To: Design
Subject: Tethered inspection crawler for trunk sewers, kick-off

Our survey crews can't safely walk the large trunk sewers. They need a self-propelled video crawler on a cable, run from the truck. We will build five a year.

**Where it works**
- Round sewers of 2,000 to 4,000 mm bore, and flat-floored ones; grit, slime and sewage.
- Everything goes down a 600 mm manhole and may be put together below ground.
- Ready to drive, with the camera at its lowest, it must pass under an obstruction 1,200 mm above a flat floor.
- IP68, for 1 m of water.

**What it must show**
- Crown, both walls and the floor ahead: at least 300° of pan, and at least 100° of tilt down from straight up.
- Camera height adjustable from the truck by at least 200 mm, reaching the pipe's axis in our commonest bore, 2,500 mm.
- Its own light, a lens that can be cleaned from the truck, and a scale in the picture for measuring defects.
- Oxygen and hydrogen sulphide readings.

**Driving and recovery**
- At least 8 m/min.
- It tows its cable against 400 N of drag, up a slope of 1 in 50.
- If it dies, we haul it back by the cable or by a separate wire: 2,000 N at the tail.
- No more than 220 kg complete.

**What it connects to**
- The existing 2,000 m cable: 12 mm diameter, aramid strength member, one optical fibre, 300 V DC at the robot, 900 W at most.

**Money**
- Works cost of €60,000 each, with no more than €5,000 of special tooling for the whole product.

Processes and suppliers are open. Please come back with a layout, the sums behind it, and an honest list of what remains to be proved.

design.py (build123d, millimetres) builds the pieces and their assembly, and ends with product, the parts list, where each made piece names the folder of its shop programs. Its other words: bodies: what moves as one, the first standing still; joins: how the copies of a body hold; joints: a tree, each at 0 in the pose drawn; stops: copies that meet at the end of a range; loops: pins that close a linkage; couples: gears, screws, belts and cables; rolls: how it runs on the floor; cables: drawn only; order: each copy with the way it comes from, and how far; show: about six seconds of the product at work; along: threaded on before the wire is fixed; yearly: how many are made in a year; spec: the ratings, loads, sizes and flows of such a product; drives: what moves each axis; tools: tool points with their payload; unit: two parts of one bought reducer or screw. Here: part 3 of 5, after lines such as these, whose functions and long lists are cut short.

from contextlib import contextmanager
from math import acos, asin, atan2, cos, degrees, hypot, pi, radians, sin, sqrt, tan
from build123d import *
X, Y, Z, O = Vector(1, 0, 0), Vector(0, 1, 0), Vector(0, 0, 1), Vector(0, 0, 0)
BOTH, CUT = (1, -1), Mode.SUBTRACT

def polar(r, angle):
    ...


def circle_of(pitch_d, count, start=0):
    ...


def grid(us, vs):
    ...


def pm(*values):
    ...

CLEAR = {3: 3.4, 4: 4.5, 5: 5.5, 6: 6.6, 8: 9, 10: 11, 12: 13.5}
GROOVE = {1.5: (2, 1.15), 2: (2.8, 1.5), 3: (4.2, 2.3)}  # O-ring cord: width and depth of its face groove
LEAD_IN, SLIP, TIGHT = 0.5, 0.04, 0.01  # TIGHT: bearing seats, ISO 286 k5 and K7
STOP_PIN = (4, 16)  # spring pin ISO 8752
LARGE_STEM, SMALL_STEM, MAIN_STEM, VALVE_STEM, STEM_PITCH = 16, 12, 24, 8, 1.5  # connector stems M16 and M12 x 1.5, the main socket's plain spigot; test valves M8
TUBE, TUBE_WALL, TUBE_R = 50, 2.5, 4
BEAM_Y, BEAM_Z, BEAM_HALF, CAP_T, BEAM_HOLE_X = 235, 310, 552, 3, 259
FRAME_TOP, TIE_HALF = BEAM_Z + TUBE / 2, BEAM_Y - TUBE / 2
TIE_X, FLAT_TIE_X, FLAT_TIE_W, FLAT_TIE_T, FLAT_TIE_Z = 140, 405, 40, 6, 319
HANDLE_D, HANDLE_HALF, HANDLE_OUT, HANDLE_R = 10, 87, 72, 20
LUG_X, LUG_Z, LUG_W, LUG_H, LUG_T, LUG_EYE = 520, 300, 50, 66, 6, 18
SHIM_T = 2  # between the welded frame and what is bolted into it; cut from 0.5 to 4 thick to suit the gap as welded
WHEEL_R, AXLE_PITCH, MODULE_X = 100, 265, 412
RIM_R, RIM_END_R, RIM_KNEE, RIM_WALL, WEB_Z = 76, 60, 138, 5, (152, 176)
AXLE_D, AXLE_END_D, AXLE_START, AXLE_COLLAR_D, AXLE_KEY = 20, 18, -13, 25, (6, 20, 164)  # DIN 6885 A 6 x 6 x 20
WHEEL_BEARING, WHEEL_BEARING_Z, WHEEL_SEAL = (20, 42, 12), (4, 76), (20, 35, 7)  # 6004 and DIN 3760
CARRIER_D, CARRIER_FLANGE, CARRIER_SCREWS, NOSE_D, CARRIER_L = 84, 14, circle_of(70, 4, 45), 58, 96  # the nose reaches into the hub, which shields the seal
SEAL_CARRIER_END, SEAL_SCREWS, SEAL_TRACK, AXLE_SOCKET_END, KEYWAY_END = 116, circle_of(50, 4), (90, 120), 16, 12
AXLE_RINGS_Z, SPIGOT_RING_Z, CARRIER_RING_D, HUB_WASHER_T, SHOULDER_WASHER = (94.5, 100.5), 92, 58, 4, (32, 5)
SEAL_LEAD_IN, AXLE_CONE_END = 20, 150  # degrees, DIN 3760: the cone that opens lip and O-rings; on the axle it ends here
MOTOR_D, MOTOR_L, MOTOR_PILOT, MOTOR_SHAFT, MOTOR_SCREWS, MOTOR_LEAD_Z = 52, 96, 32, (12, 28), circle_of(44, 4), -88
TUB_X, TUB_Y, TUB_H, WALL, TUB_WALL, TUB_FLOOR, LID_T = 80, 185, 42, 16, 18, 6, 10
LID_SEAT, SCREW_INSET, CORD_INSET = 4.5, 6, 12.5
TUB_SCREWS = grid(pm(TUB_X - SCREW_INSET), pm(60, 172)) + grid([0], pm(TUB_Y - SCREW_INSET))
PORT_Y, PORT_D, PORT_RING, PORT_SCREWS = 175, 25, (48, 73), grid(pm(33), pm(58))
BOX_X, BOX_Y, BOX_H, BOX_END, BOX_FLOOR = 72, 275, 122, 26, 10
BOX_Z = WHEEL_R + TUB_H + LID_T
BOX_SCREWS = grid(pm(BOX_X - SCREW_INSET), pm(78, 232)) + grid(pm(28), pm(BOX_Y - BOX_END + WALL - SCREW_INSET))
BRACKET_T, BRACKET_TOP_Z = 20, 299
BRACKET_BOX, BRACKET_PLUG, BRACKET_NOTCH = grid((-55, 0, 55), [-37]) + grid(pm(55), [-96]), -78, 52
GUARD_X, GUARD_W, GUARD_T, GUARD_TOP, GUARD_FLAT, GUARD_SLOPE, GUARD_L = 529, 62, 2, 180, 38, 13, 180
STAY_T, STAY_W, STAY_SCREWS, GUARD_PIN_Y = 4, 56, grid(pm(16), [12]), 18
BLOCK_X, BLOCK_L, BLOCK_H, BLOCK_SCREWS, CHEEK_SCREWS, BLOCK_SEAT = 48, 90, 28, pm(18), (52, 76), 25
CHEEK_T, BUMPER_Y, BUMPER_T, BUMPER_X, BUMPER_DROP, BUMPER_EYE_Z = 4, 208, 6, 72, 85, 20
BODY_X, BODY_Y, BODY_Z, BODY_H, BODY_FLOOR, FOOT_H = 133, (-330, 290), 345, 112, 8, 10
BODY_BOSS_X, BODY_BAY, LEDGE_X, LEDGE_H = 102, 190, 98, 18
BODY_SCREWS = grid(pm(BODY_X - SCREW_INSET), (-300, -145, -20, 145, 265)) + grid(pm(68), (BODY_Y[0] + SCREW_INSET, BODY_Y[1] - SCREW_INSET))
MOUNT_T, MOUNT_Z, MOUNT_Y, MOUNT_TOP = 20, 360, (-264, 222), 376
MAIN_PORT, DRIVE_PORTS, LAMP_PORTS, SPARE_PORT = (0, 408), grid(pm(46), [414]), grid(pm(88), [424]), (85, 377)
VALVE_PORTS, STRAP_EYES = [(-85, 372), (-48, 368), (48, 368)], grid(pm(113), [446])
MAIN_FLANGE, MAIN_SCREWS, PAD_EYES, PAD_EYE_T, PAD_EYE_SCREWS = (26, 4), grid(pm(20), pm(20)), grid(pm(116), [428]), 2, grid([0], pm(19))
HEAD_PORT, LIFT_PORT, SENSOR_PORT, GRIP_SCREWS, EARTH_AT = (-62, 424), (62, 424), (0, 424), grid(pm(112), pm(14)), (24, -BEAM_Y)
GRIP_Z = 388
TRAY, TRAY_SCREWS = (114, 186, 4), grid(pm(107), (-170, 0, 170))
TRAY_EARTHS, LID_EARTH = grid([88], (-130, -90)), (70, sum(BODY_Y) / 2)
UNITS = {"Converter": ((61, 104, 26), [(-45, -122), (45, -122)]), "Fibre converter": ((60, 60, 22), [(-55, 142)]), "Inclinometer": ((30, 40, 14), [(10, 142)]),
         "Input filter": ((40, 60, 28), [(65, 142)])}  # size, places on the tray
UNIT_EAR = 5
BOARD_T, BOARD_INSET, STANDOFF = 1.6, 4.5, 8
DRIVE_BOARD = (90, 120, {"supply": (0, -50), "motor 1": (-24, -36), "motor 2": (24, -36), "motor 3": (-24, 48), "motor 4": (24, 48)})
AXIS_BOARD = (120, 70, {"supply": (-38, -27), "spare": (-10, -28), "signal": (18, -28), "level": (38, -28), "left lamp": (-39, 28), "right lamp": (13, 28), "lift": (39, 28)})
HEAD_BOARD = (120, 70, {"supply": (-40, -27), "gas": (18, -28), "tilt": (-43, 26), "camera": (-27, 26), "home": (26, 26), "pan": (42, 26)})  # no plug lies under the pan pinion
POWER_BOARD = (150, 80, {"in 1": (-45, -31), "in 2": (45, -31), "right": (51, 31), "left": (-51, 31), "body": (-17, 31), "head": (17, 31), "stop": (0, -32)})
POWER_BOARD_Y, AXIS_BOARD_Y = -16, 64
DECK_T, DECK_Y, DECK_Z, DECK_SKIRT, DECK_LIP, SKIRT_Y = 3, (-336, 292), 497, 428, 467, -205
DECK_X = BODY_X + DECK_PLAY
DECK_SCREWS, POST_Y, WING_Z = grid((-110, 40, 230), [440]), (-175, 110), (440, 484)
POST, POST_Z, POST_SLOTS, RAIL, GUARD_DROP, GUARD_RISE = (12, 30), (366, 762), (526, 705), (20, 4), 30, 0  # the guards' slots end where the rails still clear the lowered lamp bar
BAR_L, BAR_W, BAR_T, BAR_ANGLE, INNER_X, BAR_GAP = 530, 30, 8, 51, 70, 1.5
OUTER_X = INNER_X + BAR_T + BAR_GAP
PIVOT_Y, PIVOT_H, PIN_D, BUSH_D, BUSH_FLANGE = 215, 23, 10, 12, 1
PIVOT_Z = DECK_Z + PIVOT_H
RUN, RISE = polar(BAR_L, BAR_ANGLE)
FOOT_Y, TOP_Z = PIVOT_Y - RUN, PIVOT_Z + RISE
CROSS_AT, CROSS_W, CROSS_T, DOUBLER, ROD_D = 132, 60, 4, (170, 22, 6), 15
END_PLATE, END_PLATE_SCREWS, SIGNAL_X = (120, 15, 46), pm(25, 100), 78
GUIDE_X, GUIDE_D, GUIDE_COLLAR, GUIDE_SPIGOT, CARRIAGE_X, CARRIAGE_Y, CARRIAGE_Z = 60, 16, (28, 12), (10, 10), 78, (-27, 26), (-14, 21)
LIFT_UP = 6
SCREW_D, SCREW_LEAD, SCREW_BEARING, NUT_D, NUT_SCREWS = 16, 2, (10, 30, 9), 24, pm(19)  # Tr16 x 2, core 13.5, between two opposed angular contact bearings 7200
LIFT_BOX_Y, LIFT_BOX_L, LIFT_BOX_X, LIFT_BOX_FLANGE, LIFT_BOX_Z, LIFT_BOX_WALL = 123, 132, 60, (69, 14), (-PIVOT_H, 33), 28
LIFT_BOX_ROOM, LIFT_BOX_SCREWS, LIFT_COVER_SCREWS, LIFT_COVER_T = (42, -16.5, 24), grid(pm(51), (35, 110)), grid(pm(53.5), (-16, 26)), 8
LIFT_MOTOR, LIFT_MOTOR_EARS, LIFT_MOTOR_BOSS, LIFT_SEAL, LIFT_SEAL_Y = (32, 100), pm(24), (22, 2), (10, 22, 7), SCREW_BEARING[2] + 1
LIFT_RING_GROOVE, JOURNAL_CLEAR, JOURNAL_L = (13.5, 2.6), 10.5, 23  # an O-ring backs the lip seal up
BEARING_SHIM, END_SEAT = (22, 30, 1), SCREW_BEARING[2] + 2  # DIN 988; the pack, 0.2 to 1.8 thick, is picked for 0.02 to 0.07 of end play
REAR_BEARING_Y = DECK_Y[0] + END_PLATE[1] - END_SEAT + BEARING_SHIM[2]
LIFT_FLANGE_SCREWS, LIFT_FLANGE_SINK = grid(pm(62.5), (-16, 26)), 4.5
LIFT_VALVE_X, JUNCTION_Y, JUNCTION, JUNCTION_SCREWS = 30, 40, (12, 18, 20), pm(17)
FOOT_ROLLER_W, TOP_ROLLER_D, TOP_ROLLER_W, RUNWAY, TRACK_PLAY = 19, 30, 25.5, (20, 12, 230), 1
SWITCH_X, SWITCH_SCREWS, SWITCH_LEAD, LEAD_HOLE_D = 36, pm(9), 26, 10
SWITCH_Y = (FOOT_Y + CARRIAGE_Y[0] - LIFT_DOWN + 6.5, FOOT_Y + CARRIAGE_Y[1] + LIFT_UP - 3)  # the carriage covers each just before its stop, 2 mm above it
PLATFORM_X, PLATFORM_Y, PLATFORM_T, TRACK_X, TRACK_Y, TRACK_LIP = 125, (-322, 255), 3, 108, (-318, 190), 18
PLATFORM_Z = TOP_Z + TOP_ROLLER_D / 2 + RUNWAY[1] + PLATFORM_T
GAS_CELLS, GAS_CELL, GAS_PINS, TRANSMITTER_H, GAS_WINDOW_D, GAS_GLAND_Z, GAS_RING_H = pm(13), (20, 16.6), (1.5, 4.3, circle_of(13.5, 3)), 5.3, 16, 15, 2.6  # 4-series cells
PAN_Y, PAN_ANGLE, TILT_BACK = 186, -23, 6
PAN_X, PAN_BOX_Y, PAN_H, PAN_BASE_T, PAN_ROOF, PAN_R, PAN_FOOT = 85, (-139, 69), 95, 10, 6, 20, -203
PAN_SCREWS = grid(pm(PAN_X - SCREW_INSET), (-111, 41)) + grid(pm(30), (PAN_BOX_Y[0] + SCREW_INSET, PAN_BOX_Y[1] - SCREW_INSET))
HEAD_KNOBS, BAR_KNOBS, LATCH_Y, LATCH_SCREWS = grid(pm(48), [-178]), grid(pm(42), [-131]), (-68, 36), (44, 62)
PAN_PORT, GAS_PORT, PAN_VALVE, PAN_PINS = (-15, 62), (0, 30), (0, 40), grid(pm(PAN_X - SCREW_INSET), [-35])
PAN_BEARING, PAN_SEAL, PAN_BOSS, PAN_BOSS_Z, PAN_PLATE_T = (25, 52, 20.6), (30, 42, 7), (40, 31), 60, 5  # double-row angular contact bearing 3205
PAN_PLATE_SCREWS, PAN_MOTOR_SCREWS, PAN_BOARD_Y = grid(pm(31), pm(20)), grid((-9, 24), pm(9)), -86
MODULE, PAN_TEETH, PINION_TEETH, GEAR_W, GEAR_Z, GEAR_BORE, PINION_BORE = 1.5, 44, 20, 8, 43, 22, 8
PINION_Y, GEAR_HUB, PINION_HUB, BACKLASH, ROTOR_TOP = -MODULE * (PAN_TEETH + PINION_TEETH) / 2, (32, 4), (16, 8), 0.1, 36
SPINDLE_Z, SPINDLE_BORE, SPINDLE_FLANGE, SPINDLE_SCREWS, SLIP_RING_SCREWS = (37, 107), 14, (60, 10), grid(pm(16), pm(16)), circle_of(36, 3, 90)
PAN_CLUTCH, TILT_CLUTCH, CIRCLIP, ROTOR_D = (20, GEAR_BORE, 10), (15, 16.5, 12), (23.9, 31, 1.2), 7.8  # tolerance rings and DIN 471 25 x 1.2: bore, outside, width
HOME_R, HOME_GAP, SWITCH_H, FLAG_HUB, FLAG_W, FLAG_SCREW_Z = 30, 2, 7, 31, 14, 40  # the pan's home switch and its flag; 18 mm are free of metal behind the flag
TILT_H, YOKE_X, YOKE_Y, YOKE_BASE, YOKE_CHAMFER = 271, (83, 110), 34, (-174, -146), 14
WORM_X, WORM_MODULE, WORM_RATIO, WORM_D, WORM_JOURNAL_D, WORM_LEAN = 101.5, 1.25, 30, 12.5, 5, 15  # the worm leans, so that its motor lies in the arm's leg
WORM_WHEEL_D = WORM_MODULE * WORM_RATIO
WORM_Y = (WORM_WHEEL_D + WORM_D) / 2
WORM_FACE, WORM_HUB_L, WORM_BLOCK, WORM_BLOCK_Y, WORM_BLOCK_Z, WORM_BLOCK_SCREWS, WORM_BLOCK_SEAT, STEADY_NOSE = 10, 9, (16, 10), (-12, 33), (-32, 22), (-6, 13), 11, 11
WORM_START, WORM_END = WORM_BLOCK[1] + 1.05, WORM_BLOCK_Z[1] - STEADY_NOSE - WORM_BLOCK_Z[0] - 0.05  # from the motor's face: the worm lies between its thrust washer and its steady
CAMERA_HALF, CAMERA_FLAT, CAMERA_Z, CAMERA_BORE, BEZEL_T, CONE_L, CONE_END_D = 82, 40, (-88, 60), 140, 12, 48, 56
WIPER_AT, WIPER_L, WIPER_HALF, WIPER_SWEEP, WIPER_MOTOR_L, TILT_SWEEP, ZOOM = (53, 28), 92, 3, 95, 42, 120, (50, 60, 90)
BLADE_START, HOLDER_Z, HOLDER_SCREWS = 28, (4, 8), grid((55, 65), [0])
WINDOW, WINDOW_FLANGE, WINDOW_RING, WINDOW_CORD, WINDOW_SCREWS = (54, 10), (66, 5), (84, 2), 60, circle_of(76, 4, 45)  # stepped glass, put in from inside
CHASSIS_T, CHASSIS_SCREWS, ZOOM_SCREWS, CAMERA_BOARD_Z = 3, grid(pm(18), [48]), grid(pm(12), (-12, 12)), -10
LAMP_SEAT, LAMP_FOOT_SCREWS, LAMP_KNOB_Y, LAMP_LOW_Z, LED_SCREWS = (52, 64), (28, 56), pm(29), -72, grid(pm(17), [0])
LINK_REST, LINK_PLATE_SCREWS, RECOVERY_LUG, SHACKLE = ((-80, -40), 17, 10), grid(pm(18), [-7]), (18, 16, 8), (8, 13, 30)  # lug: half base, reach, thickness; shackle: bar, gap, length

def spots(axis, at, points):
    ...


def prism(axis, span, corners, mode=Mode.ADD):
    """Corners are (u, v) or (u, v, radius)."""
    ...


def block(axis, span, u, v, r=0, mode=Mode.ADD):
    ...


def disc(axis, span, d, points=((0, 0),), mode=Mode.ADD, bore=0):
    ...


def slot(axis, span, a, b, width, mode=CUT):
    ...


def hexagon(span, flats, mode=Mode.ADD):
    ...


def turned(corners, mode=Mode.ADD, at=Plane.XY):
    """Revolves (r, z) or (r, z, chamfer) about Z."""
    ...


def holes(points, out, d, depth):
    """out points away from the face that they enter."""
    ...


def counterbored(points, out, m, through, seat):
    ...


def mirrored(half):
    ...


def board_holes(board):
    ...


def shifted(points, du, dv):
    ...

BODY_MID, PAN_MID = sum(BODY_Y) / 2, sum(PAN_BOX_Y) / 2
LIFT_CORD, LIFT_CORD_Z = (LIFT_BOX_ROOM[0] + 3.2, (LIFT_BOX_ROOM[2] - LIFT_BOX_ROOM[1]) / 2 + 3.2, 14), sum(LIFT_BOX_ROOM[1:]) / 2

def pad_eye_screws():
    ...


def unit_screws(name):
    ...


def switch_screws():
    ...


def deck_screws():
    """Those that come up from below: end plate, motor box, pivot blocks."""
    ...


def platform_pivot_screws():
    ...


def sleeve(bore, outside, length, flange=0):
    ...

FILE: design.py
def worm():
    length = WORM_END - WORM_START
    with BuildPart() as p:
        disc("Z", (WORM_HUB_L, length), WORM_D - 2 * BACKLASH)
        disc("Z", (0, length + 9), WORM_JOURNAL_D - SLIP)
        disc("Z", (0, WORM_HUB_L), 12)
        holes([O], -Z, 4, 10)
        holes([(0, 6, WORM_HUB_L / 2)], Y, 3, 6)
    return p.part


def worm_wheel():
    start, (_, bore, width) = WORM_X - WORM_FACE / 2, TILT_CLUTCH
    with BuildPart() as p:
        disc("Z", (start, start + WORM_FACE), WORM_WHEEL_D, bore=bore)
        disc("Z", (start, start + width), 22, bore=bore)
    return p.part


def lead_screw():  # its seal track lies under the bearing seat, so that the bearing passes it without scoring it
    start, end, r = REAR_BEARING_Y + SCREW_BEARING[2], LIFT_BOX_Y, (SCREW_BEARING[0] + TIGHT) / 2
    tip, cone, seat_end, track = end + JOURNAL_L, 2, end + SCREW_BEARING[2], (LIFT_SEAL[0] - SLIP) / 2
    with BuildPart() as p:
        turned([(0, start - SCREW_BEARING[2]), (r, start - SCREW_BEARING[2], LEAD_IN), (r, start), (SCREW_D / 2, start), (SCREW_D / 2, end), (r, end), (r, seat_end), (track, seat_end + LEAD_IN),
                (track, tip - cone), (track - cone * tan(radians(SEAL_LEAD_IN)), tip), (0, tip)])
        with BuildSketch(Plane.XY.offset(tip)):
            Circle(3.02)
            with Locations((0, 4.53)):
                Rectangle(8, 4, mode=CUT)
        extrude(amount=-13, mode=CUT)
    return p.part


def lead_nut():
    with BuildPart() as p:
        disc("Z", (-40, 0), NUT_D - SLIP)
        block("Z", (0, 6), 25, 13, 9)
        holes([(0, 0, 6)], Z, SCREW_D + 0.1, 46)
        holes(spots("Z", 6, grid(NUT_SCREWS, [0])), Z, CLEAR[5], 6)
    return p.part


def set_collar():
    d, width = GUIDE_COLLAR
    with BuildPart() as p:
        disc("Z", (0, width), d, bore=GUIDE_D + 0.04)
        holes([(0, -d / 2, width / 2)], -Y, 6, d / 2)
    return p.part


def slip_ring():
    with BuildPart() as p:
        turned([(0, 0), (22, 0), (22, 2.4), (11, 2.4), (11, 26), (7.05, 26), (7.05, 12), (0, 12)])
        holes(spots("Z", 2.4, SLIP_RING_SCREWS), Z, CLEAR[3], 2.4)
    return p.part


def slip_ring_rotor():
    with BuildPart() as p:
        turned([(0, 12.2), (7, 12.2), (7, 26), (ROTOR_D / 2, 26), (ROTOR_D / 2, ROTOR_TOP, LEAD_IN), (0, ROTOR_TOP)])
    return p.part


def socket(stem, d):
    with BuildPart() as p:
        turned([(0, -WALL - 2), (stem / 2, -WALL - 2, 1), (stem / 2, 0), (d / 2 - 1, 0), (d / 2 - 1, 0.3 * d, 1), (d / 2 - 6, 0.3 * d), (d / 2 - 6, 0.8 * d, 1), (0, 0.8 * d)])
        hexagon((0.3 * d - 5, 0.3 * d), d - 7)
    return p.part


def main_socket():
    (half, t), stem, d = MAIN_FLANGE, (MAIN_STEM - 0.1) / 2, MAIN_D
    with BuildPart() as p:
        turned([(0, -WALL - 2), (stem, -WALL - 2, 1), (stem, 0), (d / 2 - 1, 0), (d / 2 - 1, 0.3 * d, 1), (d / 2 - 6, 0.3 * d), (d / 2 - 6, 0.8 * d, 1), (0, 0.8 * d)])
        block("Z", (0, t), half, half, 5)
        holes(spots("Z", t, MAIN_SCREWS), Z, CLEAR[4], t)
    return p.part


def plug(d):
    r, start = d / 2, 0.3 * d + 1
    with BuildPart() as p:
        turned([(r - 6, start), (r, start, 1), (r, 0.85 * d), (r - 1.5, 0.85 * d), (r - 1.5, d), (r, d), (r, 1.45 * d, 2), (0.68 * r, 1.45 * d), (0.68 * r, 1.7 * d, 2), (0.44 * r, 1.85 * d),
                (0.4 * r, 2.3 * d), (0, 2.3 * d), (0, 0.8 * d + 1), (r - 6, 0.8 * d + 1)])
    return p.part


def gland(m):
    flats, h = {12: (15, 22), 16: (19, 25)}[m]
    with BuildPart() as p:
        turned([(0, -8), (m / 2, -8, LEAD_IN), (m / 2, 5.5), (0.55 * flats, 5.5), (0.55 * flats, h - 6), (0.4 * flats, h), (0, h)])
        hexagon((0, 3.5), flats)
        holes([(0, 0, h)], Z, m - 5.5, h + 8)
    return p.part


def grommet():
    r = LEAD_HOLE_D / 2
    with BuildPart() as p:
        turned([(3, -DECK_T), (r + 0.1, -DECK_T, LEAD_IN), (r + 0.1, 0), (r + 2, 0), (r + 2, 1, LEAD_IN), (3, 1, LEAD_IN)])
    return p.part


def earth_lug():
    with BuildPart() as p:
        disc("Z", (0, 1.5), 10)
        block("Z", (0, 1.5), 2.5, (-16, 0))
        block("Z", (0, 5), 2.5, (-16, -8))
        holes([(0, 0, 1.5)], Z, 5.3, 1.5)
    return p.part


def test_valve():
    with BuildPart() as p:
        turned([(0, -10), (4, -10, LEAD_IN), (4, 9), (5.5, 9), (5.5, 20, 1), (0, 20)])
        hexagon((0, 5), 13)
    return p.part


def eye_bolt():
    with BuildPart() as p:
        turned([(0, -9), (3, -9, LEAD_IN), (3, 0), (6.5, 0), (6.5, 3), (4, 6), (0, 6)])
        with Locations((0, 0, 13.5)):
            Torus(9, 2.4, rotation=(0, 90, 0))
    return p.part


def pad_eye():
    with BuildPart() as p:
        with BuildLine() as path:
            FilletPolyline((0, -9, PAD_EYE_T), (0, -9, 17), (0, 9, 17), (0, 9, PAD_EYE_T), radius=8)
        with BuildSketch(Plane((0, -9, PAD_EYE_T))):
            Circle(2.5)
        sweep(path=path.wire())
        slot("Z", (0, PAD_EYE_T), *PAD_EYE_SCREWS, 14, Mode.ADD)
        holes(spots("Z", PAD_EYE_T, PAD_EYE_SCREWS), Z, CLEAR[6], PAD_EYE_T)
    return p.part


def wing_screw():
    with BuildPart() as p:
        turned([(0, -25), (3, -25, LEAD_IN), (3, 0), (6, 0), (5, 16, 1), (0, 16)])
        prism("Y", (-1.5, 1.5), mirrored([(4, 8), (16, 14, 4), (16, 25, 4), (9, 25, 2), (3, 15)]))
    return p.part


def knob(d, m, stud, hub, grip):
    with BuildPart() as p:
        turned([(0, -stud), (m / 2, -stud, LEAD_IN), (m / 2, 0), (m + 2, 0), (m + 2, hub), (d / 2, hub, 2), (d / 2, hub + grip, 2), (0, hub + grip)])
        disc("Z", (hub, hub + grip), d / 4, circle_of(1.14 * d, 8), CUT)
    return p.part


def spacer():
    with BuildPart() as p:
        hexagon((0, STANDOFF), 5.5)
        disc("Z", (-4.5, 0), 3)
        holes([(0, 0, STANDOFF)], Z, 3, 6)
    return p.part


def electronics_unit(name):
    w, length, h = UNITS[name][0]
    with BuildPart() as p:
        block("Z", (0, 3), w / 2, length / 2 + 2 * UNIT_EAR, 3)
        block("Z", (0, h), w / 2, length / 2, 2)
        holes(spots("Z", 3, grid([0], pm(length / 2 + UNIT_EAR))), Z, CLEAR[4], 3)
    return p.part


def limit_switch():
    with BuildPart() as p:
        block("Z", (0, 4), 13, 6, 1)
        block("Z", (0, SWITCH_H), 5, 6, 1)
        holes(spots("Z", 4, grid(SWITCH_SCREWS, [0])), Z, CLEAR[3], 4)
    return p.part


def junction():
    half, length, h = JUNCTION
    with BuildPart() as p:
        block("Z", (0, 5), half + 9, 6, 3)
        block("Z", (0, h), half, length, 3)
        holes(spots("Z", 5, grid(JUNCTION_SCREWS, [0])), Z, CLEAR[3], 5)
    return p.part


def signal_lamp():
    with BuildPart() as p:
        turned([(0, -8), (4, -8, LEAD_IN), (4, 0), (7, 0), (7, 4), (5, 5), (5, 10), (0, 10)])
        with Locations((0, 0, 10)):
            Sphere(5.5)
    return p.part


def draw_latch():
    with BuildPart() as p:
        prism("X", (-6, 6), [(38, 0), (68, 0), (72, 7, 2), (60, 11, 6), (14, 11, 2), (14, 3.5), (22, 3.5), (22, 8.2), (38, 8.2)])
        block("Z", (0, 2), 10, (38, 68), 3)
        counterbored(spots("Z", 11, grid([0], LATCH_SCREWS)), Z, 4, 11, 4)
    return p.part


def pull_handle():
    half = GRIP_SCREWS[0][0]
    with BuildPart() as p:
        with BuildLine() as path:
            FilletPolyline((-half, 0, 3), (-half, 0, 62), (half, 0, 62), (half, 0, 3), radius=18)
        with BuildSketch(Plane((-half, 0, 3))):
            Circle(5)
        sweep(path=path.wire())
        for x in pm(half):
            slot("Z", (0, 3), (x, -14), (x, 14), 16, Mode.ADD)
        holes(spots("Z", 3, GRIP_SCREWS), Z, CLEAR[6], 3)
    return p.part


def zoom_block():
    w, h, length = ZOOM
    with BuildPart() as p:
        block("Z", (46 - length, 46), w / 2, h / 2, 3)
        turned([(0, 46), (22, 46), (22, 56, 1), (18, 56), (17, 54), (0, 54)])
        holes(spots("Y", h / 2, ZOOM_SCREWS), Y, 3, 6)
    return p.part


def led_module():
    with BuildPart() as p:
        turned([(0, 0), (22, 0), (22, 3), (7, 3), (13, 26), (12, 26), (6, 5), (0, 5)])
        holes(spots("Z", 3, LED_SCREWS), Z, CLEAR[3], 3)
    return p.part


def puck(d, h):
    with BuildPart() as p:
        disc("Z", (0, h), d)
    return p.part


def gas_cell():
    (d, h), (pin, length, pins) = GAS_CELL, GAS_PINS
    with BuildPart() as p:
        disc("Z", (0, h), d)
        disc("Z", (h, h + length), pin + 0.04, pins)
    return p.part


def gas_transmitter():
    pin, length, pins = GAS_PINS
    with BuildPart() as p:
        disc("Z", (0, TRANSMITTER_H), GAS_CELL[0])
        holes(spots("Z", 0, pins), -Z, pin, length + 0.3)
    return p.part


def window():
    with BuildPart() as p:
        disc("Z", (0, WINDOW_FLANGE[1]), WINDOW_FLANGE[0])
        disc("Z", (0, WINDOW[1]), WINDOW[0])
    return p.part


def tolerance_ring(size):
    bore, outside, width = size
    return sleeve(bore - 2 * SLIP, outside + SLIP, width)


def shackle():
    d, gap, length = SHACKLE
    z = (gap + d) / 2
    with BuildPart() as p:
        with BuildLine() as path:
            FilletPolyline((0, -d + 2, z), (0, -length - d / 2, z), (0, -length - d / 2, -z), (0, -d + 2, -z), radius=z - 1)
        with BuildSketch(Plane((0, -d + 2, z), z_dir=Y)):
            Circle(d / 2 - 0.25)
        sweep(path=path.wire())
        for s in BOTH:
            disc("Z", sorted((s * gap / 2, s * (gap / 2 + d))), 2 * d + 2)
        disc("Z", (-gap / 2, gap / 2), d)
        block("Z", (gap / 2 + d, gap / 2 + 2 * d + 2), 2, d / 2 + 2, 1.5)
    return p.part


def wiper_blade():
    with BuildPart() as p:
        prism("X", (BLADE_START, WIPER_L), [(-2.5, 0), (-2.5, -1.5), (-0.4, -2.2), (-0.4, -4.2), (0.4, -4.2), (0.4, -2.2), (2.5, -1.5), (2.5, 0)])
    return p.part


def bend_guard():
    with BuildPart() as p:
        turned([(6, -25), (8.1, -25), (8.1, 0), (17, 0), (9, 90), (6, 90)])
    return p.part


# Where each copy goes, in the order of assembly
PLACES, BODIES, JOINS, STEPS = {}, {"chassis": []}, [], [[]]
HERE = Location()


def stand(point, out=Z, x=None):
    return Plane(point, x_dir=x, z_dir=out).location


def sideways(side, x, y=0, z=0):
    """For a plate drawn in (y, z), with its face at x on that side and its thickness outward."""
    return stand((side * x, y, z), X * side, Y * side)


def heading(frame, way):
    return [round(v, 5) for v in (frame * Pos(way)).position - frame.position]


def place(piece, places, body="chassis", frame=HERE):
    names = []
    for at in places if isinstance(places, list) else [places]:
        PLACES.setdefault(piece, []).append(frame * at)
        names.append(f"{piece}-{len(PLACES[piece])}")
    BODIES.setdefault(body, []).extend(names)
    return names


def step(names, way, travel, frame=HERE):
    STEPS[-1].append({"put": list(names), "from": heading(frame, way), "travel": travel})


def put(piece, places, way=Z, travel=80, body="chassis", frame=HERE, **joined):
    """Fits copies in one step; press=, weld= or glue= name what they are joined to."""
    names = place(piece, places, body, frame)
    step(names, way, travel, frame)
    for how, others in joined.items():
        JOINS.extend([name, other, how] for name in names for other in others)
    return names


def screws(piece, points, out, body="chassis", frame=HERE, travel=None):
    return put(piece, [stand(p, out) for p in points], out, travel or int(piece.rpartition("x")[2]) + 15, body, frame)


@contextmanager
def group(way, travel, frame=HERE):
    """What is put inside is built aside and goes in as one."""
    STEPS.append([])
    yield
    steps = STEPS.pop()
    name = "with " + next(s["put"][0] for s in steps if "put" in s).replace("@with ", "all of ")
    STEPS[-1].append({"group": name, "steps": steps})
    step(["@" + name], way, travel, frame)


def bearing(number, at, way, frame, inner_body, outer_body, shaft=(), housing=(), travel=60):
    inner, outer = place(f"Bearing {number} inner", at, inner_body, frame), place(f"Bearing {number} outer", at, outer_body, frame)
    step(inner + outer, way, travel, frame)
    JOINS.extend([[inner[0], s, "press"] for s in shaft] + [[outer[0], h, "press"] for h in housing])
    return inner, outer


def fit_board(piece, board, frame, body="chassis"):
    put("Spacer", [Pos(*p) for p in board_holes(board)], Z, 30, body, frame)
    put(piece, Pos(0, 0, STANDOFF), Z, 30, body, frame)
    screws("Screw M3x6", spots("Z", STANDOFF + BOARD_T, board_holes(board)), Z, body, frame)
    return frame * Pos(0, 0, STANDOFF + BOARD_T)


def sunk(cord):
    """How far under the face a cord's middle lies."""
    return GROOVE[cord][1] - cord / 2


def build_frame():
    beams = put("Beam", Pos(0, -BEAM_Y, BEAM_Z))
    ties = put("Tie", [Pos(x, 0, BEAM_Z) for x in pm(TIE_X)], Y, weld=beams)
    flats = []
    for side in BOTH:
        with group(Y, 80):
            flat = put("Flat tie", Pos(side * FLAT_TIE_X, 0, FLAT_TIE_Z), weld=beams)
            put("Frame handle", Rot(0, 0, 90 - 90 * side) * Pos(FLAT_TIE_X - FLAT_TIE_W / 2 + 5, 0, FLAT_TIE_Z - HANDLE_D / 2), -Z, weld=flat)
        flats += flat
    beams += put("Beam", Rot(0, 0, 180) * Pos(0, -BEAM_Y, BEAM_Z), Y, weld=ties + flats)
    for beam, turn in zip(beams, (Rot(0, 0, 180), HERE)):
        for side in BOTH:
            put("Beam cap", sideways(side, BEAM_HALF, BEAM_Y, BEAM_Z), X * side, frame=turn, weld=[beam])
        put("Lifting lug", [stand((x, TIE_HALF, LUG_Z), -Y, X) for x in pm(LUG_X)], Z, frame=turn, weld=[beam])
        put("Bracket pad", [stand((x, BEAM_Y + TUBE / 2, BRACKET_TOP_Z), Y, -X) for x in pm(MODULE_X)], Y, frame=turn, weld=[beam])
    for piece, y, beam in zip(("Rear mount", "Front mount"), MOUNT_Y, beams):
        put(piece, [stand((x, y, MOUNT_Z), X, Y) for x in (BODY_X + SHIM_T, -BODY_X - SHIM_T - MOUNT_T)], Z, weld=[beam])


WHEELS = []


def build_wheel_drive(at):
    wheel = f"wheel {len(WHEELS) + 1}"
    motor = place("Wheel gearmotor", HERE, frame=at) + place("Wheel gearmotor shaft", HERE, wheel, at)
    STEPS[-1].append({"put": motor, "path": [heading(at, -Z * (MOTOR_SHAFT[1] + 1)), [0, 0, 100]]})
    screws("Screw M4x20", spots("Z", -5, MOTOR_SCREWS), Z, frame=at)
    put("O-ring 56x2", Pos(0, 0, -sunk(2)), Z, 20, frame=at)
    with group(Z, 60, at):
        carrier = put("Bearing carrier", HERE, frame=at)
        with group(Z, 120, at):
            axle = put("Axle", HERE, body=wheel, frame=at)
            bearing(6004, Pos(0, 0, WHEEL_BEARING_Z[0]), -Z, at, wheel, "chassis", axle, carrier)
            bearing(6004, Pos(0, 0, WHEEL_BEARING_Z[1]), Z, at, wheel, "chassis", axle, carrier, 160)
        with group(Z, 150, at):
            seals = put("Seal carrier", HERE, frame=at)
            put("O-ring 39x2", Pos(0, 0, SPIGOT_RING_Z), -Z, 20, frame=at)
            put("O-ring 20x2.5", [Pos(0, 0, z) for z in AXLE_RINGS_Z], Z, 40, frame=at)
            put("Lip seal 20x35x7", Pos(0, 0, SEAL_CARRIER_END) * Rot(180, 0, 0), Z, 20, frame=at, press=seals)
        screws("Screw M4x30", spots("Z", SEAL_CARRIER_END, SEAL_SCREWS), Z, frame=at)
    screws("Screw M6x25", spots("Z", CARRIER_FLANGE, CARRIER_SCREWS), Z, frame=at)
    WHEELS.append((wheel, at, motor))


def mount_wheel(wheel, at):
    put("Shoulder washer", HERE, Z, 40, wheel, at)
    put("Key", Pos(0, AXLE_END_D / 2 - 3.5, AXLE_KEY[2]), Y, 20, wheel, at)
    with group(Z, 120, at):
        hub = put("Hub", Rot(0, 0, 90), body=wheel, frame=at)
        put("Tyre", HERE, Z, 120, wheel, at, glue=hub)  # bonded
    put("Hub washer", Pos(0, 0, WEB_Z[1]), Z, 30, wheel, at)
    screws("Screw M8x16", [(0, 0, WEB_Z[1] + HUB_WASHER_T)], Z, wheel, at)


def build_drive_module(side):
    box, turn = Pos(side * MODULE_X, 0, BOX_Z), Rot(0, 0, 90 - 90 * side)
    ends = [Pos(side * MODULE_X, 0, 0) * Rot(0, 0, a) for a in (180, 0)]
    stays = []
    put("Driver box", box)
    for end, y in zip(ends, (-AXLE_PITCH, AXLE_PITCH)):
        tub, lid = Pos(side * MODULE_X, y, WHEEL_R) * turn, end * Pos(0, AXLE_PITCH, WHEEL_R + TUB_H) * Rot(0, 0, 180)
        with group(-Z, 60):
            put("Axle housing", tub)
            for dy in pm(AXLE_PITCH / 2):
                build_wheel_drive(tub * stand((TUB_X, -side * dy, 0), X, Y))
            put("Axle housing seal", Pos(0, 0, TUB_H - sunk(3)), frame=tub)
            put("Axle housing lid", lid)
            screws("Screw M5x12", spots("Z", LID_SEAT, TUB_SCREWS), Z, frame=lid)
            put("Port seal", Pos(0, AXLE_PITCH - PORT_Y, LID_T - sunk(3)), frame=lid)
            with group(X, 100, tub):
                stays.append(put("Guard stay", Pos(TUB_X, 0, 0), frame=tub))
                put("Weld nut M6", stand((side * GUARD_X, y, GUARD_TOP - GUARD_T - STAY_T), -Z), -Z, 20, weld=stays[-1])
            screws("Screw M6x12", spots("X", TUB_X + STAY_T, STAY_SCREWS), X, frame=tub)
        screws("Screw M8x20", spots("Z", BOX_Z + BOX_FLOOR, shifted(PORT_SCREWS, 0, PORT_Y)), Z, frame=end)
    put("Large socket", stand((0, BOX_Y, BRACKET_TOP_Z + BRACKET_PLUG), Y), Y, frame=ends[0])
    put("Test valve", stand((0, BOX_Y, BRACKET_TOP_Z + BRACKET_PLUG), Y), Y, frame=ends[1])
    board = fit_board("Drive board", DRIVE_BOARD, box * Pos(0, 0, BOX_FLOOR))  # all its leads are plugged in before the lid goes on
    put("Driver box seal", Pos(0, 0, BOX_H - sunk(3)), frame=box)
    put("Driver box lid", Pos(0, 0, BOX_H), frame=box)
    screws("Screw M5x12", spots("Z", BOX_H + LID_SEAT, BOX_SCREWS), Z, frame=box)
    for end, y, stay in zip(ends, (-AXLE_PITCH, AXLE_PITCH), stays):
        bracket, bumper = end * stand((0, BOX_Y, BRACKET_TOP_Z), Y, -X), end * Pos(0, BOX_Y, BOX_Z)
        put("Drive bracket", HERE, frame=bracket)
        put("Washer M10", [Pos(*p, BRACKET_T) for p in BRACKET_BOX], frame=bracket)
        screws("Screw M10x35", spots("Z", BRACKET_T + 2, BRACKET_BOX), Z, frame=bracket)
        put("Bumper block", HERE, Y, frame=bumper)
        screws("Screw M8x40", spots("Y", BLOCK_SEAT, grid(BLOCK_SCREWS, [BLOCK_H / 2])), Y, frame=bumper, travel=120)
        with group(Y, 200, bumper):
            plate = put("Bumper plate", stand((0, BUMPER_Y, 0), Y, -X), frame=bumper)
            put("Bumper cheek", [stand((x, 0, 0), X, Y) for x in (BLOCK_X, -BLOCK_X - CHEEK_T)], -Y, frame=bumper, weld=plate)
            put("Eye bolt", stand((0, BUMPER_Y + BUMPER_T, BUMPER_EYE_Z), Y, X), Y, frame=bumper)
        for s in BOTH:
            screws("Screw M8x16", spots("X", s * (BLOCK_X + CHEEK_T), grid(CHEEK_SCREWS, [BLOCK_H / 2])), X * s, frame=bumper)
        guard = Pos(side * GUARD_X, y, GUARD_TOP - GUARD_T) * turn
        put("Axle guard", guard, X * side, 160)
        put("Spring pin", Pos(0, GUARD_PIN_Y, -STAY_T), Z, 20, frame=guard, press=stay)
        screws("Screw M6x12", [(0, 0, GUARD_T)], Z, frame=guard)
    return ends, board


def build_body():
    rear = lambda points, x=X: [stand(p, -Y, x) for p in spots("Y", BODY_Y[0], points)]
    front = lambda points, x=X: [stand(p, Y, x) for p in spots("Y", BODY_Y[1], points)]
    tray, top = Pos(0, 0, BODY_Z + LEDGE_H + TRAY[2]), Pos(0, 0, BODY_Z + BODY_H)
    put("Body", Pos(0, 0, BODY_Z))
    put("Earth lug", Pos(*EARTH_AT, BODY_Z + BODY_FLOOR), Z, 120)
    screws("Screw M5x10", [(*EARTH_AT, BODY_Z + BODY_FLOOR + 1.5)], Z, travel=120)
    with group(Z, 140):
        put("Tray", Pos(0, 0, -TRAY[2]), frame=tray)
        put("Earth lug", [Pos(*p) * Rot(0, 0, a) for p, a in zip(TRAY_EARTHS, (0, 180))], frame=tray)
        screws("Screw M5x8", spots("Z", 1.5, TRAY_EARTHS), Z, frame=tray)
        for name, (size, places) in UNITS.items():
            put(name, [Pos(*p) for p in places], frame=tray)
            screws("Screw M4x8", spots("Z", 3, unit_screws(name)), Z, frame=tray, travel=45)
        boards = [fit_board(piece, board, tray * Pos(0, y, 0)) for piece, board, y in (("Power board", POWER_BOARD, POWER_BOARD_Y), ("Axis board", AXIS_BOARD, AXIS_BOARD_Y))]
    screws("Screw M5x12", spots("Z", 0, TRAY_SCREWS), Z, frame=tray)
    for piece, places, way in (("Main socket", rear([MAIN_PORT]), -Y), ("Large socket", rear(DRIVE_PORTS), -Y), ("Small socket", rear(LAMP_PORTS + [SPARE_PORT]), -Y), ("Test valve", rear(VALVE_PORTS), -Y),
                               ("Pad eye", rear(PAD_EYES), -Y), ("Large socket", front([HEAD_PORT]), Y), ("Small socket", front([LIFT_PORT, SENSOR_PORT]), Y),
                               ("Eye bolt", front(STRAP_EYES), Y), ("Pull handle", front([(0, GRIP_Z)]), Y)):
        put(piece, places, way, 100)
    screws("Screw M4x12", spots("Y", BODY_Y[0] - MAIN_FLANGE[1], shifted(MAIN_SCREWS, *MAIN_PORT)), -Y)
    screws("Button screw M6x12", spots("Y", BODY_Y[0] - PAD_EYE_T, pad_eye_screws()), -Y)
    screws("Screw M6x12", spots("Y", BODY_Y[1] + 3, shifted(GRIP_SCREWS, 0, GRIP_Z)), Y)
    put("Body seal", Pos(0, BODY_MID, -sunk(3)), frame=top)
    with group(Z, 80):
        put("Body lid", top)
        put("Earth lug", stand((*LID_EARTH, 0), -Z, -Y), -Z, 20, frame=top)
        screws("Screw M5x6", spots("Z", -1.5, [LID_EARTH]), -Z, frame=top)
    screws("Screw M5x12", spots("Z", LID_SEAT, BODY_SCREWS), Z, frame=top)
    return boards


SCISSOR_MID = Vector(0, PIVOT_Y - RUN / 2, PIVOT_Z + RISE / 2)
INNER, OUTER = [stand(SCISSOR_MID, X, (0, *polar(1, a))) for a in (-BAR_ANGLE, BAR_ANGLE)]
DECK, CARRIAGE, PLATFORM = Pos(0, 0, DECK_Z), Pos(0, FOOT_Y, PIVOT_Z), Pos(0, 0, PLATFORM_Z)


def scissor_frame(body, frame, x, way):
    bars = put(f"{body.capitalize()} bar", Pos(0, 0, x), body=body + " frame", frame=frame)
    plates = put(f"{body.capitalize()} cross plate", [stand((s * way * CROSS_AT, s * (BAR_W / 2 - CROSS_T / 2) - CROSS_T / 2, 0), Y, Z) for s in BOTH], -Z, body=body + " frame", frame=frame, weld=bars)
    if body == "inner":
        plates += put("Scissor rod", [Pos(u, 0, 0) for u in (0, -BAR_L / 2)], -Z, body="inner frame", frame=frame, weld=bars)
    return bars + put(f"{body.capitalize()} bar", Pos(0, 0, -x - BAR_T), -Z, body=body + " frame", frame=frame, weld=plates)

def build_lift():
    axis, cover = stand((0, 0, PIVOT_Z), Y, X), stand((0, LIFT_BOX_Y + LIFT_BOX_L, PIVOT_Z), Y, -X)
    motor = axis * Pos(0, 0, LIFT_BOX_Y + LIFT_BOX_WALL) * Rot(0, 180, 0)
    plate_screws, box_screws, block_screws = [spots("Z", DECK_Z - DECK_T, points) for points in deck_screws()]
    deck = put("Deck", DECK)
    for side in BOTH:
        put("Weld nut M6", [stand(p, -X * side, Y) for p in spots("X", side * DECK_X, grid(POST_Y, WING_Z[1:]))], -X * side, 20, weld=deck)
    put("Grommet", [Pos(SWITCH_X, y + SWITCH_LEAD, DECK_Z) for y in SWITCH_Y], press=deck)
    put("Grommet", stand((SIGNAL_X, DECK_Y[0] + END_PLATE[1] / 2, DECK_Z - DECK_T), -Z), -Z, press=deck)
    put("Limit switch", [Pos(SWITCH_X, y, DECK_Z) for y in SWITCH_Y])
    screws("Screw M3x8", spots("Z", DECK_Z + 4, switch_screws()), Z)
    put("Junction", stand((0, JUNCTION_Y, DECK_Z - DECK_T), -Z, X), -Z)
    screws("Screw M3x8", spots("Z", DECK_Z - DECK_T - 5, grid(JUNCTION_SCREWS, [JUNCTION_Y])), -Z)
    with group(Z, 80):
        box = put("Lift motor box", Pos(0, LIFT_BOX_Y, PIVOT_Z))
        screws("Screw M4x8", spots("Y", LIFT_BOX_Y + LIFT_FLANGE_SINK, shifted(LIFT_FLANGE_SCREWS, 0, PIVOT_Z)), -Y)
        put("O-ring 10x2", Pos(0, 0, LIFT_BOX_Y + LIFT_SEAL_Y + LIFT_SEAL[2] + LIFT_RING_GROOVE[1] / 2), -Z, 40, frame=axis)
        put("Lip seal 10x22x7", Pos(0, 0, LIFT_BOX_Y + LIFT_SEAL_Y), -Z, 40, frame=axis, press=box)  # packed with grease
    screws("Screw M6x12", box_screws, -Z)
    put("Guide rod", [Pos(x, 0, DECK_Y[0] + END_PLATE[1]) for x in pm(GUIDE_X)], -Z, frame=axis)
    stop = FOOT_Y + CARRIAGE_Y[1] + LIFT_UP
    put("Set collar", [Pos(x, 0, stop) for x in pm(GUIDE_X)], -Z, 260, frame=axis)
    screws("Set screw M6x6", spots("Z", PIVOT_Z + GUIDE_D / 2 + 6, grid(pm(GUIDE_X), [stop + GUIDE_COLLAR[1] / 2])), Z)
    with group(-Y, 480):
        carriage = put("Carriage", CARRIAGE, body="carriage")
        put("Guide bush", [Pos(x, 0, FOOT_Y + CARRIAGE_Y[1] - 43) for x in pm(GUIDE_X)], body="carriage", frame=axis, press=carriage)
        screw = place("Lead screw", axis, "lift screw")
        step(screw + place("Lead nut", Pos(0, 0, FOOT_Y + CARRIAGE_Y[1]), "carriage", axis), Y, 280)
        screws("Screw M5x16", spots("Y", CARRIAGE_Y[1] + 6, grid(NUT_SCREWS, [0])), Y, "carriage", CARRIAGE)
        # Both bearings are pressed on by their inner rings, with the screw's other end on the anvil
        bearing(7200, Pos(0, 0, LIFT_BOX_Y + SCREW_BEARING[2]) * Rot(180, 0, 0), Z, axis, "lift screw", "chassis", screw)
        bearing(7200, Pos(0, 0, REAR_BEARING_Y), -Z, axis, "lift screw", "chassis", screw)
    with group(-Y, 60):
        put("End plate", Pos(0, DECK_Y[0], PIVOT_Z))
        put("Bearing shim", Pos(0, 0, REAR_BEARING_Y - BEARING_SHIM[2]), Z, 30, frame=axis)
        put("Signal lamp", Pos(SIGNAL_X, DECK_Y[0] + END_PLATE[1] / 2, DECK_Z + END_PLATE[2]))
    screws("Screw M6x12", plate_screws, -Z)
    screws("Screw M6x20", spots("Y", DECK_Y[0] + END_PLATE[1] - 8.5, grid(pm(GUIDE_X), [PIVOT_Z])), -Y)
    step(place("Lift gearmotor", motor) + place("Lift gearmotor shaft", motor, "lift screw"), Y, 140)  # its shaft, in the screw's socket, centres it
    screws("Screw M4x12", spots("Z", -4, grid(LIFT_MOTOR_EARS, [0])), -Z, frame=motor, travel=120)
    put("Lift motor seal", Pos(0, LIFT_CORD_Z, -sunk(2)), frame=cover)
    put("Lift motor cover", cover, Y)
    screws("Screw M4x16", spots("Z", LIFT_COVER_T, LIFT_COVER_SCREWS), Z, frame=cover)
    put("Gland M12", Pos(0, 0, LIFT_COVER_T), frame=cover)
    put("Test valve", Pos(LIFT_VALVE_X, 0, LIFT_COVER_T), frame=cover)
    for side in BOTH:
        with group(Z, 60):
            pivot = put("Deck pivot", sideways(side, OUTER_X, PIVOT_Y, PIVOT_Z))
            put("Long flanged bush", sideways(side, OUTER_X, PIVOT_Y, PIVOT_Z), -X * side, press=pivot)
    screws("Screw M6x12", block_screws, -Z)
    with group(Z, 120):
        with group(Z, 80):
            for side, bar in zip(BOTH, scissor_frame("outer", OUTER, OUTER_X, -1)):
                put("Doubler", Pos(0, 0, side * (OUTER_X + BAR_T + DOUBLER[2] / 2) - DOUBLER[2] / 2), Z * side, body="outer frame", frame=OUTER, weld=[bar])
            for side, bar in zip(BOTH, ("Outer bar-1", "Outer bar-2")):
                put("Flanged bush", [stand((u, 0, side * OUTER_X), Z * side) for u in (0, -BAR_L / 2)], -Z * side, 30, "outer frame", OUTER, press=[bar])
        with group(-X, 560, INNER):
            scissor_frame("inner", INNER, INNER_X, 1)
        for side in BOTH:
            put("Shoulder screw 10x25", stand((0, 0, side * INNER_X), Z * side), Z * side, 50, "inner frame", INNER)
            put("Top roller", stand((-BAR_L / 2, 0, side * (INNER_X + BAR_T + 0.5)), Z * side), Z * side, 50, "inner frame", INNER)
            put("Shoulder screw 10x25", stand((-BAR_L / 2, 0, side * INNER_X), Z * side), Z * side, 50, "inner frame", INNER)
    for side in BOTH:
        put("Shoulder screw 10x25", sideways(side, INNER_X + BAR_T, PIVOT_Y, PIVOT_Z), X * side, 50, "inner frame")
        put("Foot roller", sideways(side, OUTER_X + BAR_T + 0.5), X * side, 50, "carriage", CARRIAGE)
        put("Shoulder screw 10x30", sideways(side, CARRIAGE_X), X * side, 50, "carriage", CARRIAGE)
    with group(Y, 580):
        plate, under = put("Platform", PLATFORM, body="platform"), PLATFORM * Pos(0, 0, -PLATFORM_T)
        put("Runway", [Pos(s * (TRACK_X - PLATFORM_T - RUNWAY[0] / 2 - 2) + RUNWAY[0] / 2, TRACK_Y[0], 0) for s in BOTH], -Z, body="platform", frame=under, weld=plate)
        put("Track", [Pos(s * TRACK_X, sum(TRACK_Y) / 2, 0) * Rot(0, 0, 90 - 90 * s) for s in BOTH], -Z, body="platform", frame=under, weld=plate)
        put("Stiffener", Pos(0, PLATFORM_Y[0] + 4, 0), -Z, body="platform", frame=under, weld=plate)
        put("Weld nut M8", [stand((x, y + PAN_Y, 0), -Z) for x, y in HEAD_KNOBS], -Z, body="platform", frame=under, weld=plate)
        put("Latch keeper", [sideways(s, PAN_X + 5, PAN_Y + y) for s in BOTH for y in LATCH_Y], body="platform", frame=PLATFORM, weld=plate)
        for side in BOTH:
            at = sideways(side, OUTER_X + BAR_T + BAR_GAP, PIVOT_Y, TOP_Z) * Rot(0, 0, 180)
            with group(-Z, 60):
                pivot = put("Platform pivot", at, body="platform")
                put("Long flanged bush", at, -X * side, body="platform", press=pivot)
        screws("Screw M6x12", spots("Z", PLATFORM_Z, platform_pivot_screws()), Z, "platform")
    for side in BOTH:
        put("Shoulder screw 10x25", sideways(side, OUTER_X + BAR_T, PIVOT_Y, TOP_Z), X * side, 50, "outer frame")


def build_guard(side, body):
    x, z = DECK_X + DECK_T, POST_Z[1] - RAIL[0] / 2
    screws("Button screw M6x12", spots("X", side * x, DECK_SCREWS), X * side)
    with group(X * side, 60):
        put("Guard rail", stand((side * (x + POST[0] + RAIL[1] / 2) - RAIL[1] / 2, 0, z), X, Y), body=body)
        put("Guard post", [stand((side * (x + POST[0] / 2) - way * POST[0] / 2, y, POST_Z[0]), X * way, Y * way) for y, way in zip(POST_Y, BOTH)], -X * side, body=body)
        screws("Button screw M4x12", spots("X", side * (x + POST[0] + RAIL[1]), [(y + dy, z) for y in POST_Y for dy in pm(7)]), X * side, body)
    put("Washer M6", [sideways(side, x + POST[0], *p) for p in grid(POST_Y, WING_Z)], X * side)
    put("Wing screw", [sideways(side, x + POST[0] + 1.6, *p) * Rot(0, 0, 70) for p in grid(POST_Y, WING_Z)], X * side)


PAN = Pos(0, PAN_Y, PLATFORM_Z)
YOKE = PAN * Pos(0, 0, TILT_H) * Rot(0, 0, PAN_ANGLE)
CAMERA = YOKE * Rot(-TILT_BACK, 0, 0)
WIPER = CAMERA * Pos(*WIPER_AT, CAMERA_Z[1])
WORM_DRIVE = YOKE * Rot(-WORM_LEAN, 0, 0)
WORM = WORM_DRIVE * Pos(WORM_X, WORM_Y, WORM_BLOCK_Z[0])


def build_pan_box():
    spindle, motor, plate = PAN * Rot(0, 0, PAN_ANGLE), PAN * Pos(0, PINION_Y, PAN_BOSS_Z), PAN_BOSS_Z - PAN_PLATE_T
    gear, pinion = spindle * Pos(0, 0, GEAR_Z), PAN * Pos(0, PINION_Y, GEAR_Z + GEAR_W) * Rot(0, 0, (180 - PAN_ANGLE * PAN_TEETH) / PINION_TEETH) * Rot(180, 0, 0)
    switch = PAN * Pos(0, HOME_R, PAN_BASE_T)
    box = put("Pan box", PAN, body="platform")
    put("Lip seal 30x42x7", Pos(0, 0, PAN_H - 3) * Rot(180, 0, 0), -Z, 90, "platform", PAN, press=box)
    ring = bearing(3205, Pos(0, 0, PAN_BOSS_Z), -Z, PAN, "yoke", "platform", housing=box, travel=90)[0]
    with group(Z, 80):
        yoke = put("Yoke", YOKE, body="yoke")
        put("O-ring 22x2", Pos(0, 0, SPINDLE_Z[1] + sunk(2)), -Z, 20, "yoke", PAN)
        shaft = put("Pan spindle", spindle, -Z, 30, "yoke", press=ring)
        screws("Screw M5x16", spots("Z", SPINDLE_Z[1] - LID_SEAT, SPINDLE_SCREWS), -Z, "yoke", spindle)
    put("Circlip", Pos(0, 0, PAN_BOSS_Z - CIRCLIP[2]), -Z, 60, "yoke", PAN, snap=shaft)
    with group(-Z, 90):
        put("Pan plate", Pos(0, 0, plate), body="platform", frame=PAN)
        output = place("Pan gearmotor shaft", pinion * Pos(0, 0, GEAR_Z + GEAR_W - PAN_BOSS_Z), "pan pinion")
        step(place("Pan gearmotor", motor, "platform") + output, Z, 40)
        screws("Screw M3x10", spots("Z", -PAN_PLATE_T, PAN_MOTOR_SCREWS), -Z, "platform", motor)
        put("Pan pinion", pinion, -Z, 30, "pan pinion")
        screws("Set screw M4x5", [(0, PINION_BORE / 2 - 0.51 + 5, GEAR_W + PINION_HUB[1] / 2)], Y, "pan pinion", pinion)
    screws("Button screw M4x12", spots("Z", plate, PAN_PLATE_SCREWS), -Z, "platform", PAN)
    with group(-Z, 60):
        wheel = put("Pan gear", gear, body="yoke")
        put("Pan clutch ring", HERE, Z, 20, "yoke", gear, press=wheel + shaft)
    put("Home flag", HERE, -Z, 40, "yoke", spindle)
    screws("Screw M3x8", [(0, -FLAG_HUB / 2, FLAG_SCREW_Z)], -Y, "yoke", spindle)
    put("Large socket", stand((-PAN_X, *PAN_PORT), -X), -X, body="platform", frame=PAN)
    put("Small socket", stand((GAS_PORT[0], PAN_BOX_Y[0], GAS_PORT[1]), -Y), -Y, body="platform", frame=PAN)
    put("Test valve", stand((PAN_VALVE[0], PAN_BOX_Y[1], PAN_VALVE[1]), Y), Y, body="platform", frame=PAN)  # for pan box, yoke and camera, which the spindle's vent makes one room
    put("Pan box seal", Pos(0, PAN_MID, PAN_BASE_T + sunk(3)), -Z, 20, "platform", PAN)
    with group(-Z, 60):
        base = put("Pan base", PAN, body="platform")
        put("Stop pin", [Pos(*p, PAN_BASE_T - STOP_PIN[1] / 2) for p in PAN_PINS], Z, 20, "platform", PAN, press=base)
        rotor = place("Slip ring rotor", Pos(0, 0, PAN_BASE_T), "yoke", PAN)
        step(place("Slip ring", Pos(0, 0, PAN_BASE_T), "platform", PAN) + rotor, Z, 40)
        put("Rotor sleeve", Pos(0, 0, PAN_BASE_T + ROTOR_TOP - 8), Z, 20, "yoke", PAN, press=rotor + shaft)  # soft: it turns the rotor and lets it float
        screws("Screw M3x6", spots("Z", PAN_BASE_T + 2.4, SLIP_RING_SCREWS), Z, "platform", PAN, 40)
        put("Spacer", [Pos(x, 0, 0) for x in SWITCH_SCREWS], Z, 30, "platform", switch)
        put("Limit switch", Pos(0, 0, STANDOFF), Z, 20, "platform", switch)
        screws("Screw M3x8", spots("Z", STANDOFF + 4, grid(SWITCH_SCREWS, [0])), Z, "platform", switch)
        board = fit_board("Head board", HEAD_BOARD, PAN * Pos(0, PAN_BOARD_Y, PAN_BASE_T), "platform")  # all its leads are plugged in before the base goes up
    screws("Screw M5x12", spots("Z", PAN_BASE_T - LID_SEAT, PAN_SCREWS), -Z, "platform", PAN)
    return board, yoke
